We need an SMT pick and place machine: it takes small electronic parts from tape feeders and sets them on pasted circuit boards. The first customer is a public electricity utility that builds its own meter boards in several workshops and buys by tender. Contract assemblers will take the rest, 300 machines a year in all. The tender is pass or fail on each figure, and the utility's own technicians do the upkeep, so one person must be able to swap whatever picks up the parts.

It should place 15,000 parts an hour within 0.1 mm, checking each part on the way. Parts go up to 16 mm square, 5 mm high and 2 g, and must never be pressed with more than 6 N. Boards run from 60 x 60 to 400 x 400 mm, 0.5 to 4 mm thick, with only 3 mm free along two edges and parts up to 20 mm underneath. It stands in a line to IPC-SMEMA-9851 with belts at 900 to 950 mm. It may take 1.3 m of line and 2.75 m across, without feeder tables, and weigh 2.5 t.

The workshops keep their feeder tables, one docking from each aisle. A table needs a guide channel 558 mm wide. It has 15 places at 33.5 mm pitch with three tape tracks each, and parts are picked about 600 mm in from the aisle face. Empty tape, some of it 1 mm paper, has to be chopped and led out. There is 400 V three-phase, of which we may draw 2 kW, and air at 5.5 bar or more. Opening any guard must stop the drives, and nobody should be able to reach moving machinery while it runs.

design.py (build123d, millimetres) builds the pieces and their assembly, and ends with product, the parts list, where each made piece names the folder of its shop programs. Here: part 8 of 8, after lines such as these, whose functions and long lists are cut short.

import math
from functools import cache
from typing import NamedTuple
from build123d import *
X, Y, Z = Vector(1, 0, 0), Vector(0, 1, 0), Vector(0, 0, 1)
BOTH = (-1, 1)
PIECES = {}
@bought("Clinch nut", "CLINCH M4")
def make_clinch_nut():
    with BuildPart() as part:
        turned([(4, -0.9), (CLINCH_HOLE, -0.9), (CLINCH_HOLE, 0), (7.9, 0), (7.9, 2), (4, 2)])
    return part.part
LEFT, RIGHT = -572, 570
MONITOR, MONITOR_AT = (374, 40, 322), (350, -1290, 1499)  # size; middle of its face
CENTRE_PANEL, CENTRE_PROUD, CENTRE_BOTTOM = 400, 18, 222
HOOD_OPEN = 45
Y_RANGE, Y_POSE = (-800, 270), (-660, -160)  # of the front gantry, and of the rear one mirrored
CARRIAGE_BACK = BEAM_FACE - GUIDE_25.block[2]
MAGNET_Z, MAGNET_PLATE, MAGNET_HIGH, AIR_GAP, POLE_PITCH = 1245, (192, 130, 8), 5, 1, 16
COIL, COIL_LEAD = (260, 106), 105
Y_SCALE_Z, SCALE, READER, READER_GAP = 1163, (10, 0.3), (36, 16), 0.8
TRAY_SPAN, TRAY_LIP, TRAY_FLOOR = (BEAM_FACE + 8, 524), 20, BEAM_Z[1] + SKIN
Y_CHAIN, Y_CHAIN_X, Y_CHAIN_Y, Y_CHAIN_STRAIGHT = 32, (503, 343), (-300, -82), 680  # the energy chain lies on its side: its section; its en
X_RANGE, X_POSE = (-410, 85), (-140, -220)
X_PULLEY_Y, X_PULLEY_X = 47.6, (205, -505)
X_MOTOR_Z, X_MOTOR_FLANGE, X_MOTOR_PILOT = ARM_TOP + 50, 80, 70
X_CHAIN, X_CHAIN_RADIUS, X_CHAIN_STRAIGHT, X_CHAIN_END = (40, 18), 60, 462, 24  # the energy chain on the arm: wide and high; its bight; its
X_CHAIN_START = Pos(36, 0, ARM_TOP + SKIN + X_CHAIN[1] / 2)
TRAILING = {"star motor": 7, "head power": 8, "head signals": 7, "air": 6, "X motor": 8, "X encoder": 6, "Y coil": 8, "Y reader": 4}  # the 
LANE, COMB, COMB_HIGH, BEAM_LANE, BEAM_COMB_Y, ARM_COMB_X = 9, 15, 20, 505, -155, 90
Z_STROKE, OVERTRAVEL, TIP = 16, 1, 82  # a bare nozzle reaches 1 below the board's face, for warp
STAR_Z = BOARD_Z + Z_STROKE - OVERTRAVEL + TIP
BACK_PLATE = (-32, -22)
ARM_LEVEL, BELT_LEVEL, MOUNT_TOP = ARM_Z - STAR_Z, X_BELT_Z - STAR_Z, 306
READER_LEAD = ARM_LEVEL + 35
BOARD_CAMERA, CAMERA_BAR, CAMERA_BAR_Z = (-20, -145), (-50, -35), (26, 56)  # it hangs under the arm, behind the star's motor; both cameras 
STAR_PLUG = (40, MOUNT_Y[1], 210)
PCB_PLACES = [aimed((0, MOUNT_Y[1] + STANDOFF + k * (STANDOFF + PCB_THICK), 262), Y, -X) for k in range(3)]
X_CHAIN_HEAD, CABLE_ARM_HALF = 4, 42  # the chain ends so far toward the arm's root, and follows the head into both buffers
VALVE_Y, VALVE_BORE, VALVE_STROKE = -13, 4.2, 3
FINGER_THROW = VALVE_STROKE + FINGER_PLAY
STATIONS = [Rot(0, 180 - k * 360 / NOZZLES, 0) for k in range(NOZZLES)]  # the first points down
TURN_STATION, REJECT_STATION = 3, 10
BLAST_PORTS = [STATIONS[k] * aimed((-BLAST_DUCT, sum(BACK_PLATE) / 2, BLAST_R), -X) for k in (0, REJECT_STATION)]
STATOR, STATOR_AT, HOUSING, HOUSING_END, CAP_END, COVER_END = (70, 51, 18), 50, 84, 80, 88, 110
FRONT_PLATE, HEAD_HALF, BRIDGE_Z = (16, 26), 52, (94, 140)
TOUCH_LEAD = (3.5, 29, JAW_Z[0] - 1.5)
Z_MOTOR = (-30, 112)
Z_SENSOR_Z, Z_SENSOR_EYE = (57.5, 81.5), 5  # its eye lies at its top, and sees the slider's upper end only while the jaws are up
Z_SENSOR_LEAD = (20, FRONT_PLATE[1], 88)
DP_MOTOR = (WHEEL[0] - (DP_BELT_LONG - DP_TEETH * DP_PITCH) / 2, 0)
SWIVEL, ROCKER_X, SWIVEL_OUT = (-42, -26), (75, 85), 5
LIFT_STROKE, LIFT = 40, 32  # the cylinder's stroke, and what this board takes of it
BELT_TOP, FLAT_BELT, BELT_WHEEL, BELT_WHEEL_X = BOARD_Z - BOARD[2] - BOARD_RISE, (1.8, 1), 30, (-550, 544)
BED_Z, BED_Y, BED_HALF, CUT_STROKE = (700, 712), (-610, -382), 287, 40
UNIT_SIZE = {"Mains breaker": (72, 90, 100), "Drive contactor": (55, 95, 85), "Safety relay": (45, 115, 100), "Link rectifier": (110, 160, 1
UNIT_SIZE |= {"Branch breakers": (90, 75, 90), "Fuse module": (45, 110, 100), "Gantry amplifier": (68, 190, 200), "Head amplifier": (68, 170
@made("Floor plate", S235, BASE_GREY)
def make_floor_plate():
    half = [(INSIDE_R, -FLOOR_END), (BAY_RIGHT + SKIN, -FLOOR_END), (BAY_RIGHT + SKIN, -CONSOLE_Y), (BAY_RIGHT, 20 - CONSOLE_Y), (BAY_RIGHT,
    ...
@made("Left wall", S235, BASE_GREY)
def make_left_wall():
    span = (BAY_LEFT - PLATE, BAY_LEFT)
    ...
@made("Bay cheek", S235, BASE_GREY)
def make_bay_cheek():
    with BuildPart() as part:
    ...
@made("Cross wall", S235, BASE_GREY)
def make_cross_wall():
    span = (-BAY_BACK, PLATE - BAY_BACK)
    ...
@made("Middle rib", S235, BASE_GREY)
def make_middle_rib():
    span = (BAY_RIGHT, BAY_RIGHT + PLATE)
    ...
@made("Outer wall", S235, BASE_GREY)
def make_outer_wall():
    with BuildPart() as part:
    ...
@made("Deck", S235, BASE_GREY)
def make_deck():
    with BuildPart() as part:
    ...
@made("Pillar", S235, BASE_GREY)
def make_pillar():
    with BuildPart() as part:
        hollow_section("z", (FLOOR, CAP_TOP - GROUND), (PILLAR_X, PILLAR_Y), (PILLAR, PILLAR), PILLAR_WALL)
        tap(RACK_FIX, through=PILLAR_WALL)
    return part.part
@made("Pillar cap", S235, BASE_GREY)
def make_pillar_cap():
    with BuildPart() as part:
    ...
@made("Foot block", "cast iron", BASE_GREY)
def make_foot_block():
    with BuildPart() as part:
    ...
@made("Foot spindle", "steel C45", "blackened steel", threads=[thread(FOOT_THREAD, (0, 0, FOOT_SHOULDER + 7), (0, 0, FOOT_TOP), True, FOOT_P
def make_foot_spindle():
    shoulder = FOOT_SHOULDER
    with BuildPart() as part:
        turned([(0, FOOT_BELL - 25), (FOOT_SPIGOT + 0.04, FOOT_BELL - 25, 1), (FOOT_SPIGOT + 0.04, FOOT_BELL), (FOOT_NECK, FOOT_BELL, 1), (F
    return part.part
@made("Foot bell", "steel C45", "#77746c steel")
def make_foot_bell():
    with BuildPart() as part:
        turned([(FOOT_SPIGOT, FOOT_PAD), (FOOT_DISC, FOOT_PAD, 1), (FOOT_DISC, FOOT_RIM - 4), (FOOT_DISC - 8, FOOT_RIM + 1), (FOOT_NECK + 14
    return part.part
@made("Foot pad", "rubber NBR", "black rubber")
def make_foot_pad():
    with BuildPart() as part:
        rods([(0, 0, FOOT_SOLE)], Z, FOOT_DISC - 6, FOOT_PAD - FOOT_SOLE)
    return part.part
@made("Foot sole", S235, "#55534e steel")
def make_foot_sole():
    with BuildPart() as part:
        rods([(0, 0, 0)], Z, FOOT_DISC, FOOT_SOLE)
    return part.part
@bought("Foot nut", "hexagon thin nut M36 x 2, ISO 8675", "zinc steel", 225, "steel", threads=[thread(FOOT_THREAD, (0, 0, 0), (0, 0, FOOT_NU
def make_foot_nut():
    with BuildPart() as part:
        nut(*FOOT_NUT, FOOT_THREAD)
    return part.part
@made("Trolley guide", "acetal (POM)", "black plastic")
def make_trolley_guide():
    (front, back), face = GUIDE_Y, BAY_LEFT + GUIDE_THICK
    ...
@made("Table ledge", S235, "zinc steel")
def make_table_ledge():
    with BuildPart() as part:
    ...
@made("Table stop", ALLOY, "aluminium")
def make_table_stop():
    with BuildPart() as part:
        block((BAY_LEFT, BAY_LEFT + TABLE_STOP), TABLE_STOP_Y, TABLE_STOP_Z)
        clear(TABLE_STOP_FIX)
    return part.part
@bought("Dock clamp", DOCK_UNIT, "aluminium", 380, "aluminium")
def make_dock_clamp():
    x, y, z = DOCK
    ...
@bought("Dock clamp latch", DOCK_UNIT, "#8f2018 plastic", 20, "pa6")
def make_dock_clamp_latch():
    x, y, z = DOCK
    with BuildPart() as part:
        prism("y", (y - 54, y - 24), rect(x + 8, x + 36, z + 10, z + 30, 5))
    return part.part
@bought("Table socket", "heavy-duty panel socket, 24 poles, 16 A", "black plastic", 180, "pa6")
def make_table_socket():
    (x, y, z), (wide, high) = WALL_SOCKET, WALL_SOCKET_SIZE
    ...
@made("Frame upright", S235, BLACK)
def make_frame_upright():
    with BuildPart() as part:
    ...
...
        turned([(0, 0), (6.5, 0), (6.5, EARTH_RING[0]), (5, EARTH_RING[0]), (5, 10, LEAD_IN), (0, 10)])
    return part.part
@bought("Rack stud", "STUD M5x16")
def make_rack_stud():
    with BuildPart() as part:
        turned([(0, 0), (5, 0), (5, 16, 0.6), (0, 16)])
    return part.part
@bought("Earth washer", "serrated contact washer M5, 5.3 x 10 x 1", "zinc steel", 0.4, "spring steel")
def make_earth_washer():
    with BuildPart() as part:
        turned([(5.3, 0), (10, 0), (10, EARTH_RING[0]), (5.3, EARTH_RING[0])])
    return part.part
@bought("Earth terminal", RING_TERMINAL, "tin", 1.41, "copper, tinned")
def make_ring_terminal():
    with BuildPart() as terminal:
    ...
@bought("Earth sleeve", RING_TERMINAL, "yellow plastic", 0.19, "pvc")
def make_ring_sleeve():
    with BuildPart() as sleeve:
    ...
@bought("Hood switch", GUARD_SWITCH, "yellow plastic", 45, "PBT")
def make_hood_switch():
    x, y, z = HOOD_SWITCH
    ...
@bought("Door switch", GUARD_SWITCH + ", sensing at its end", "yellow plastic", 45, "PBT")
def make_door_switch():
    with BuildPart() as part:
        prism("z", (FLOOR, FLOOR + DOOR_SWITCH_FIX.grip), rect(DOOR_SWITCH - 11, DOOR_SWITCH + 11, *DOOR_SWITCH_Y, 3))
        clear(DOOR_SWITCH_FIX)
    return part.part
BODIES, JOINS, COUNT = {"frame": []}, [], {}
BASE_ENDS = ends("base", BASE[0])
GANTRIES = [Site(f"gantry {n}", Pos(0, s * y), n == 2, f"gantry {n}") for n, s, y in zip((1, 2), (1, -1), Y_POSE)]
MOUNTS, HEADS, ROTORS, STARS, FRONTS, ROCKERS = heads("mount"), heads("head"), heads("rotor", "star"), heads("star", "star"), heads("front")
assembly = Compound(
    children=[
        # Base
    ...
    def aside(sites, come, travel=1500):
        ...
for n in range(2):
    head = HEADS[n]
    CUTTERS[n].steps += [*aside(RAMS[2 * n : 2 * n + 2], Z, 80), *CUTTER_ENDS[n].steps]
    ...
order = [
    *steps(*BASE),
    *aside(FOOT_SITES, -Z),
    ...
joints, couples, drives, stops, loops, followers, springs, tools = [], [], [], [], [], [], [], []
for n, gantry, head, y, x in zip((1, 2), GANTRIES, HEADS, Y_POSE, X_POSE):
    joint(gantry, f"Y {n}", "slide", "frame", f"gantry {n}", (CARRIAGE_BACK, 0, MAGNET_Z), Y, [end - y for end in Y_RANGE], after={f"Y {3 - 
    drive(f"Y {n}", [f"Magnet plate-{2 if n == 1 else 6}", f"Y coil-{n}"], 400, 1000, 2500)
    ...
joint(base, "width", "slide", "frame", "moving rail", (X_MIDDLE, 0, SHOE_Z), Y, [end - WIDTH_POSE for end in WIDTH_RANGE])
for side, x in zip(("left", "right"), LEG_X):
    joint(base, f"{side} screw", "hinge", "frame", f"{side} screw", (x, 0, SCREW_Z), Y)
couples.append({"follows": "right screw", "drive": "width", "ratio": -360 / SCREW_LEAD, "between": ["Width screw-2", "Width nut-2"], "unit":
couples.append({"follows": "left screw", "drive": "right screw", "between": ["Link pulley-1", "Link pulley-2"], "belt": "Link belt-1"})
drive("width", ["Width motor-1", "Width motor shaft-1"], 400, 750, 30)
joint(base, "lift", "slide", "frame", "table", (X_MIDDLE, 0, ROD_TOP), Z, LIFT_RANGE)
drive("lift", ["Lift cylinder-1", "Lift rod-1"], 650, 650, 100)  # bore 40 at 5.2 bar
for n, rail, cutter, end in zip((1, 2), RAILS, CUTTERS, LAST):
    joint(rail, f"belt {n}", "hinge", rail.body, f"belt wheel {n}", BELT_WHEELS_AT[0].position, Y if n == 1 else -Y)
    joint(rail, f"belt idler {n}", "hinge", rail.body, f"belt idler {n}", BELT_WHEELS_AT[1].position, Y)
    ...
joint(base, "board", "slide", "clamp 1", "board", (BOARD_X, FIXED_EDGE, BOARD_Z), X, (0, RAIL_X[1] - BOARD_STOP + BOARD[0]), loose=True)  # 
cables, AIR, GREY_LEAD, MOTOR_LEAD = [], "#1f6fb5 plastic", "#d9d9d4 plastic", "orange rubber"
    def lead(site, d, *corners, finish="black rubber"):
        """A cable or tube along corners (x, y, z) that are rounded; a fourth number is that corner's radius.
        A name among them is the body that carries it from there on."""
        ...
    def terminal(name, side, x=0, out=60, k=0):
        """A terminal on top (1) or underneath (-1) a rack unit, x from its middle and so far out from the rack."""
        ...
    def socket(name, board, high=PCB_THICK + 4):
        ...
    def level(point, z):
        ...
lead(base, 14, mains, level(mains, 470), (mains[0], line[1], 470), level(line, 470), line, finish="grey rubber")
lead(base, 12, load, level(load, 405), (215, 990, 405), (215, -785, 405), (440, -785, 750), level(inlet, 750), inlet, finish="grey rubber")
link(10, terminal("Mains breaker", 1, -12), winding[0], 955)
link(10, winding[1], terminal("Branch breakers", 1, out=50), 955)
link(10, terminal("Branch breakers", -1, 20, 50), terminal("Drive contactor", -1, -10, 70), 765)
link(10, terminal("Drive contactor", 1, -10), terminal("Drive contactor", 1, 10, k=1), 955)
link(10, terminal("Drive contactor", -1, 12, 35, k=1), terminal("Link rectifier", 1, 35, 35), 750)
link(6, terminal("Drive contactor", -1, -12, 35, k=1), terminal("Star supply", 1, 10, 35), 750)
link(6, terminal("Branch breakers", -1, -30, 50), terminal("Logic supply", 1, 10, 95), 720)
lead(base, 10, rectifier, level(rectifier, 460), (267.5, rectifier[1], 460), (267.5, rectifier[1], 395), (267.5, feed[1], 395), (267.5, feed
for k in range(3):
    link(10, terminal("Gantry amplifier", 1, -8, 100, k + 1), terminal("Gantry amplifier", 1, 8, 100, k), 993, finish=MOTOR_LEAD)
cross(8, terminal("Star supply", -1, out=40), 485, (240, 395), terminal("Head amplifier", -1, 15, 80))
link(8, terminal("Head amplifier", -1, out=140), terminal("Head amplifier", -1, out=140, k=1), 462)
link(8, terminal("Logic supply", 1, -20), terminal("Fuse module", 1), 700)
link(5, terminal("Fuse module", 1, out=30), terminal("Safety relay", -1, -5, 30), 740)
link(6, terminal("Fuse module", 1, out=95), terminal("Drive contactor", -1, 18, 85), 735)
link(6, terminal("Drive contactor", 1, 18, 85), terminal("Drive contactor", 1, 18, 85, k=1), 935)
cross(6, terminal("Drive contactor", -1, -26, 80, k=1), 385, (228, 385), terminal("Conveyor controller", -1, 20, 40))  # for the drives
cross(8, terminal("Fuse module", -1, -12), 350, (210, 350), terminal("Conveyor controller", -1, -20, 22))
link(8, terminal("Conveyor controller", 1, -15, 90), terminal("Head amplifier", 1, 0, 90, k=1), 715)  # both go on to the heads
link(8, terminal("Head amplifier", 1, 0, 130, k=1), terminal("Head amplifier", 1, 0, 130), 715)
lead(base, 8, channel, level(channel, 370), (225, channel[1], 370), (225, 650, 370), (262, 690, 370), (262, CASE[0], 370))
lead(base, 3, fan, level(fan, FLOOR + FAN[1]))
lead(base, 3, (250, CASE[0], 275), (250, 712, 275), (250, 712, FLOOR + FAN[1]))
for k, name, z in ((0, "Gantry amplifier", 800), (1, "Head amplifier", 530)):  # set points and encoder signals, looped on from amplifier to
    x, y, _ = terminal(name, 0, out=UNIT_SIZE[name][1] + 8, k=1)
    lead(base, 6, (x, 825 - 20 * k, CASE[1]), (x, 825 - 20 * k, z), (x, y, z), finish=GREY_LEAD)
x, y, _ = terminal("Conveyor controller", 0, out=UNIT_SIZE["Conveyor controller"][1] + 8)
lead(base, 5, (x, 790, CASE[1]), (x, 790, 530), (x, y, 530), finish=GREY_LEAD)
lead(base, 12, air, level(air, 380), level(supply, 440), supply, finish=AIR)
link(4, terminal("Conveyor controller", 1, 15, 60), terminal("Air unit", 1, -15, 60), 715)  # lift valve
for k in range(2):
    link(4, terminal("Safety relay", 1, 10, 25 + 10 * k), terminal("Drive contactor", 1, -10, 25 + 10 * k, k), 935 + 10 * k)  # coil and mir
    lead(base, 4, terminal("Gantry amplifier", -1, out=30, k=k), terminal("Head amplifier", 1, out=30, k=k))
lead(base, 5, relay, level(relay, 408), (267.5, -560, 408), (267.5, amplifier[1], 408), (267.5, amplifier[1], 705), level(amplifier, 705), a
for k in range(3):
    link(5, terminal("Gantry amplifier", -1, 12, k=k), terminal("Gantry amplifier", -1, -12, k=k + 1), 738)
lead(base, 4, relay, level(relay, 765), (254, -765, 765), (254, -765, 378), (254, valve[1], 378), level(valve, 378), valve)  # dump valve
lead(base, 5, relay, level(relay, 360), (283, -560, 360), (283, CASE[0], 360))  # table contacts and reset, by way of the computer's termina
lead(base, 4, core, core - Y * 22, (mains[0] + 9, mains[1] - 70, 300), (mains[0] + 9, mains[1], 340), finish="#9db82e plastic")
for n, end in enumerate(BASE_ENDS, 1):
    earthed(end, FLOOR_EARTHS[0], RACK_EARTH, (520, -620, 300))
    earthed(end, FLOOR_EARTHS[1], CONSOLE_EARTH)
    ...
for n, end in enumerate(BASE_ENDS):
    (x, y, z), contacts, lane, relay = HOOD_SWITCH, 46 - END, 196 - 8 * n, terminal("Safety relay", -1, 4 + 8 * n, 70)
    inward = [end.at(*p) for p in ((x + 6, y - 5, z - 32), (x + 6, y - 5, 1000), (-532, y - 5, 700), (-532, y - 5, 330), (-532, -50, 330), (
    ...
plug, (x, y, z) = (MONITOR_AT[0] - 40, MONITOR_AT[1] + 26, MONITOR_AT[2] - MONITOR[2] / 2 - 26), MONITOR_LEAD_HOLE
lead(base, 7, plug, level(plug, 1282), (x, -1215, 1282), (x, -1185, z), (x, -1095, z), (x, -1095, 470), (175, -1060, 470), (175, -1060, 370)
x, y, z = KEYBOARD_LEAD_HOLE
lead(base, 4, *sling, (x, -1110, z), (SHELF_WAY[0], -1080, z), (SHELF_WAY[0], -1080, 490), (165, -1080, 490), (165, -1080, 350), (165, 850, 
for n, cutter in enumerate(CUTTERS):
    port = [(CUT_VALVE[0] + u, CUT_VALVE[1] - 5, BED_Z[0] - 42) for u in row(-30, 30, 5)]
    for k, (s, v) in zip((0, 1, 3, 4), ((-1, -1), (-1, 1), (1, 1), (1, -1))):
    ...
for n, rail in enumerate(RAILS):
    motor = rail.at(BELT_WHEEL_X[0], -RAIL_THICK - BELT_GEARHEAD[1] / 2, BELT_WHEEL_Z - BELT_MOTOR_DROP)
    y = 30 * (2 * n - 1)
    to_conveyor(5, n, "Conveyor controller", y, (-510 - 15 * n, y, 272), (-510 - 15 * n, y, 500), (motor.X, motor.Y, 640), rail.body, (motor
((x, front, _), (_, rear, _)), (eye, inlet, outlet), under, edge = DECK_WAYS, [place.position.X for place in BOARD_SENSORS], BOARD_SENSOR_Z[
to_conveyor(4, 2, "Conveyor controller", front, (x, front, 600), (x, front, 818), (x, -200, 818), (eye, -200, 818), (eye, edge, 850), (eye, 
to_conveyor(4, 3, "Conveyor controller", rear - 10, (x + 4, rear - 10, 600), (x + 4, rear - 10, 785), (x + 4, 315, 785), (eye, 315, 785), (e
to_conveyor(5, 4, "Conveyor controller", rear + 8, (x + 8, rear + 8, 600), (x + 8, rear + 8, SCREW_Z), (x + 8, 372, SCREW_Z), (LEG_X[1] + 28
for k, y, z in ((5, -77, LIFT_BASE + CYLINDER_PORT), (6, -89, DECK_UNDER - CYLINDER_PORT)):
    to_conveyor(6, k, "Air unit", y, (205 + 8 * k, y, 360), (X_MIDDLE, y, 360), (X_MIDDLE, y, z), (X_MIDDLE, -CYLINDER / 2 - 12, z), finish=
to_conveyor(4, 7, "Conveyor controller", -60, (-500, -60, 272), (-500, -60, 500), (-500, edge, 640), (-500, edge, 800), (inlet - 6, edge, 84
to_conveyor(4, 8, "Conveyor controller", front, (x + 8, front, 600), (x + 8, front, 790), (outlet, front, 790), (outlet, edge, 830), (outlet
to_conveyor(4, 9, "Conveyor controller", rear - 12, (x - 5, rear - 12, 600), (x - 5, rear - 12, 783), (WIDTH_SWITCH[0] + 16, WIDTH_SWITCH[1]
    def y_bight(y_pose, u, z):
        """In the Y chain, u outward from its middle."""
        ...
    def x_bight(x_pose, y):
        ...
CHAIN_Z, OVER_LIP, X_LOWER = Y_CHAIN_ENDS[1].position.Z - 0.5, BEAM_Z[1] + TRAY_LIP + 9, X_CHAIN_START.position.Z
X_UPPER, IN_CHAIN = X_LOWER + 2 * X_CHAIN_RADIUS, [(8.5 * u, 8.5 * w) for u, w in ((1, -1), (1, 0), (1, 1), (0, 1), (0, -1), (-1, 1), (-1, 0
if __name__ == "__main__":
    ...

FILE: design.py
    for n, (gantry, head, y_pose, x_pose) in enumerate(zip(GANTRIES, HEADS, Y_POSE, X_POSE)):
        end = BASE_ENDS[n]
        lead(gantry, Y_CHAIN, "frame", end.at(Y_CHAIN_X[0], Y_CHAIN_Y[0], CHAIN_Z), gantry.body, *y_bight(y_pose, 0, CHAIN_Z), (Y_CHAIN_X[1], Y_CHAIN_Y[1], CHAIN_Z), finish="black plastic")
        for y in (s * X_CHAIN[1] / 2 for s in BOTH):
            lead(gantry, X_CHAIN[1], (X_CHAIN_START.position.X, y, X_LOWER), head.body, *x_bight(x_pose, y), (x_pose + X_CHAIN_HEAD, y, X_UPPER), finish="black plastic")
        sources = [("Head amplifier", n, x) for x in (14, 0, -14)] + [("Air unit", 0, 24 * n - 12)] + [("Gantry amplifier", 2 * n + axis, x) for axis in (0, 1) for x in (12, -12)]
        for k, (what, d) in enumerate(TRAILING.items()):
            (name, unit, offset), (u, w), lane = sources[k], IN_CHAIN[k], 15 - k if n else k
            x, y, z = terminal(name, 0.6, offset, UNIT_SIZE[name][1] + 8, unit)
            out, low, rise, fixed, high = 840 + LANE * lane, 1110 + LANE * lane, 14 * k - 112, BEAM_LANE - LANE * k, TRAY_FLOOR + 5
            rack = [Vector(p) for p in ((x, y, z), (x, out, z), (BEAM_LANE, out, 975), (BEAM_LANE, out, low))]
            beam = [(BEAM_LANE, rise, low), (BEAM_LANE, rise, high), (fixed, BEAM_COMB_Y + COMB, high), (fixed, BEAM_COMB_Y - 25, high), (Y_CHAIN_X[0] + u, Y_CHAIN_Y[0] + 60, CHAIN_Z + w), (Y_CHAIN_X[0] + u, Y_CHAIN_Y[0], CHAIN_Z + w)]
            moving, turn = Y_CHAIN_X[1] - u, {"Y coil": COIL_LEAD, "Y reader": 165}.get(what, 20 + LANE * k)
            way = [*y_bight(y_pose, u, CHAIN_Z + w), (moving, -36, CHAIN_Z + w), (moving, turn, OVER_LIP)]
            if k < 4:
                y, bend = LANE * (k - 1.5), x_pose + CABLE_ARM_HALF + 12
                way += [(250, turn, OVER_LIP), (198, y, OVER_LIP), (158, y, OVER_LIP), (158, y, X_LOWER), (X_CHAIN_START.position.X, y, X_LOWER), head.body, *x_bight(x_pose, y), (bend, y, X_UPPER)]
                if what == "air":
                    way += [(bend, y, STAR_Z + 226), head.at(66, -62, 226), head.at(66, -2, 226), head.at(66, -2, 146)]
                else:
                    plug, before = (head.at(STAR_PLUG[0], STAR_PLUG[1] - 30, STAR_PLUG[2]), 30) if k == 0 else (head.at(*socket(what, PCB_PLACES[0], 0)), 55)
                    way += [(bend, y, plug.Z), (plug.X, before, plug.Z), plug]
            elif what.startswith("X"):
                top = (X_PULLEY_X[0] + offset, X_PULLEY_Y + 8, X_MOTOR_Z + 146)
                way += [level(top, OVER_LIP), top]
            elif what == "Y coil":
                way += [(220, turn, OVER_LIP), (220, turn, MAGNET_Z), (CARRIAGE_BACK, turn, MAGNET_Z)]
            else:
                way += [(283.5, turn, OVER_LIP), (283.5, turn, Y_SCALE_Z), (283.5, READER[0] / 2, Y_SCALE_Z)]
            lead(gantry, d, "frame", *rack, *[end.at(*p) for p in beam], gantry.body, *way, finish={"air": AIR, "X motor": MOTOR_LEAD, "Y coil": MOTOR_LEAD}.get(what, "black rubber"))

        # The head's own leads leave from the sockets on the edges of its boards, and keep clear of the X buffers and of the parts on the nozzles (18.7 square, 6 high)
        def beside(d, name, x, *corners, board=0):
            u, v, w = socket(name, PCB_PLACES[board])
            lead(head, d, (u, v, w), (x, v, w), (x, v, 80), *corners)

        def below(d, name, board, z, *corners):
            start = socket(name, PCB_PLACES[board])
            lead(head, d, start, level(start, z), *corners)

        def into_motor(aside):
            return [tuple(LEAD_WAY * radius + Y.cross(LEAD_WAY) * aside - Y * (LEAD_SLOT[1] + 3.5)) for radius in (62, STATOR[0] / 2 - 2)]

        x, y, z = STAR_PLUG
        lead(head, 5, (x, y + 22, z), (x, 14, z), (88, 14, z), (88, -10, 150), (88, -10, 80), (88, -73, 45), *into_motor(2))
        beside(3, "star Hall sensors", 93, (93, -73, 50), *into_motor(-2.8))
        beside(3, "star encoder", 97, (97, -92, 48), (0, -92, 52), (0, -92, 26), (0, -90.5, 21.5))
        beside(3, "turning motor", 101, (116, DP_MOTOR[0], 35), f"rocker {n + 1}", (116, DP_MOTOR[0], 8))
        beside(3, "swivel drive", 105, (92, -19, 45), (92, -20, -60), (56, SWIVEL[0], -60), (56, SWIVEL[0], SWIVEL[1] - 10))
        x, y = BOARD_CAMERA
        beside(3, "board camera", -72, (-72, -30, 50), (-72, y - 33, 45), (x, y - 33, 45), (x, y - 15, 45), board=1)
        for name, station, x in (("reject valve", REJECT_STATION, -79), ("place valve", 0, -85)):
            tip, clear_of = ((STATIONS[station] * Pos(0, BACK_PLATE[0] - 18 - out, 60)).position for out in (0, 14))
            beside(3, name, x, (x, -24, 55), (x, -24, -5), (x, clear_of.Y, -15), tuple(clear_of), tuple(tip))
        reader = socket("X reader", PCB_PLACES[0], 0)
        lead(head, 3, (0, -50, ARM_LEVEL + READER[1] / 2), (0, -50, READER_LEAD), (0, -26, READER_LEAD), (0, -26, reader[2]), reader)
        below(4, "Z motor", 0, 200, (Z_MOTOR[0], -14, 165), (Z_MOTOR[0], -14, Z_MOTOR[1] + 13))
        below(5, "component camera", 1, BRIDGE_Z[1] + 72)
        below(3, "vacuum generator", 2, 214, (44, 25, 214), (60, 8, 170), (60, 8, 146))
        x, y, z = Z_SENSOR_LEAD
        below(2, "Z sensor", 2, 217, (60, 25, 205), (94, 14, 155), (94, 14, z), (x, 14, z), (x, y + 3, z), (x, y + 3, Z_SENSOR_Z[1]))
        slack = [(u, y + 3, w) for u, w in ((27, 84), (27, 70), (44, 58), (44, 26), (27, 14), (27, -12))]  # for the stroke
        below(1.5, "touch sensor", 2, 218, (50, 28, 215), (98, 14, 158), (98, 14, z + 2), (x + 2, 14, z + 2), (x + 2, y + 3, z + 2), *slack, f"jaw {n + 1}", (9, y + 3, -22), (9, *TOUCH_LEAD[1:]), TOUCH_LEAD)
        below(2, "sleeve reader", 2, 218, (70, 25, 205), (102, 15, 160), (102, 15, 50), (70, 15, 30), (70, 15, 9))
        ribbon = [socket("bus", place) for place in PCB_PLACES]
        lead(head, 1, ribbon[0], *[level(p, p[2] + 5) for p in ribbon], ribbon[-1], finish=GREY_LEAD)
        lead(head, 6, (76, 2, 98), (76, 2, 58), (76, -152, 50), (30, -152, 20), (0, -152, 0), (0, -COVER_END - 16, 0), finish=AIR)  # vacuum to the star's shaft
        place, reject = ([tuple((port * Pos(0, 0, out)).position) for out in (14, 30)] for port in BLAST_PORTS)
        lead(head, 4, (76, -12, 98), (76, -12, 72), (92, place[0][1], 60), (92, *place[0][1:]), place[0], finish=AIR)  # blast to the two stations
        x, _, z = reject[1]
        lead(head, 4, (68, -12, 98), (68, -12, 72), (92, -20, 62), (92, -66, 40), (92, -66, z), (x, -66, z), *reject[::-1], finish=AIR)

    def both(name, value):
        return {f"{name} 1": value, f"{name} 2": value}

    def stroke(placing):
        """Both nozzles go down; one head shuts its valve and lets its part go, the other opens its own and takes one."""
        fingers = {f"place finger {n}": FINGER_THROW * (1 if n == placing else -1) for n in (1, 2)}
        return [{"move": both("Z", Z_STROKE - OVERTRAVEL - 0.5), "seconds": 0.1}, {"move": fingers, "seconds": 0.6, "steady": True}, {"move": {**both("Z", 0), **both("place finger", 0)}, "seconds": 0.1}]

    run_out = 400
    show = [
        {"move": {"hood 1": HOOD_OPEN, "Y 2": 160, "X 2": 100, **both("swivel", SWIVEL_OUT)}, "seconds": 0.9},
        *stroke(2),
        {"move": {**both("star", 360), "X 1": -120, "first ram 1": CUT_STROKE, "second ram 1": 0}, "seconds": 0.8},
        {"move": {**both("swivel", 0), "first ram 1": CUT_STROKE, "second ram 1": CUT_STROKE}, "seconds": 0.2},
        {"move": {**both("turn", 180), "first ram 1": 0, "second ram 1": 0}, "seconds": 0.3},
        {"move": {"Y 1": 440, "X 1": 90, "Y 2": -430, "X 2": -100, **both("swivel", SWIVEL_OUT)}, "seconds": 1},
        *stroke(1),
        {"move": {**both("star", 720), "X 1": -40, "X 2": 200}, "seconds": 0.6},
        {"move": {"Y 1": 0, "X 1": 0, "Y 2": 0, "X 2": 0, "lift": -LIFT, **both("swivel", 0)}, "seconds": 0.8},
        {"move": {"hood 1": 0, **both("belt", math.degrees(run_out / (BELT_WHEEL / 2 + FLAT_BELT[1]))), "board": run_out}, "seconds": 0.9},
    ]

    flows = []
    for n, head in enumerate(HEADS, 1):  # vacuum from a nozzle to the star's fitting, and the blast from its fitting to the nozzle
        tip, vacuum, blast = head.at(0, 0, 1 - TIP), {f"place valve {n}": 0}, {f"place valve {n}": VALVE_STROKE}
        flows.append({"of": "air", "bar": 0.8, "in": tip, "out": head.at(0, -COVER_END - 2, 0), "bore": 0.8, "open": vacuum, "shut": blast})
        flows.append({"of": "air", "bar": 0.2, "in": head.at(*(BLAST_PORTS[0] * Pos(0, 0, 2)).position), "out": tip, "bore": 0.8, "open": blast, "shut": vacuum})
    product = {
        "name": "Two-gantry SMT pick and place machine",
        "yearly": 300,
        "pieces": {name: PIECES[name] for name in COUNT},
        "bodies": BODIES,
        "joins": JOINS,
        "joints": joints,
        "couples": couples,
        "followers": followers,
        "loops": loops,
        "springs": springs,
        "stops": stops,
        "drives": drives,
        "tools": tools,
        "cables": cables,
        "order": order,
        "show": show,
        "spec": {"size": [RIGHT - LEFT + 2 * CENTRE_PROUD, None, MONITOR_AT[2] + MONITOR[2] / 2], "grams": 2192000, "volts": 400, "watts": 2000, "mates": [["Monitor arm-1", "VESA 100"]], "flows": flows},
    }
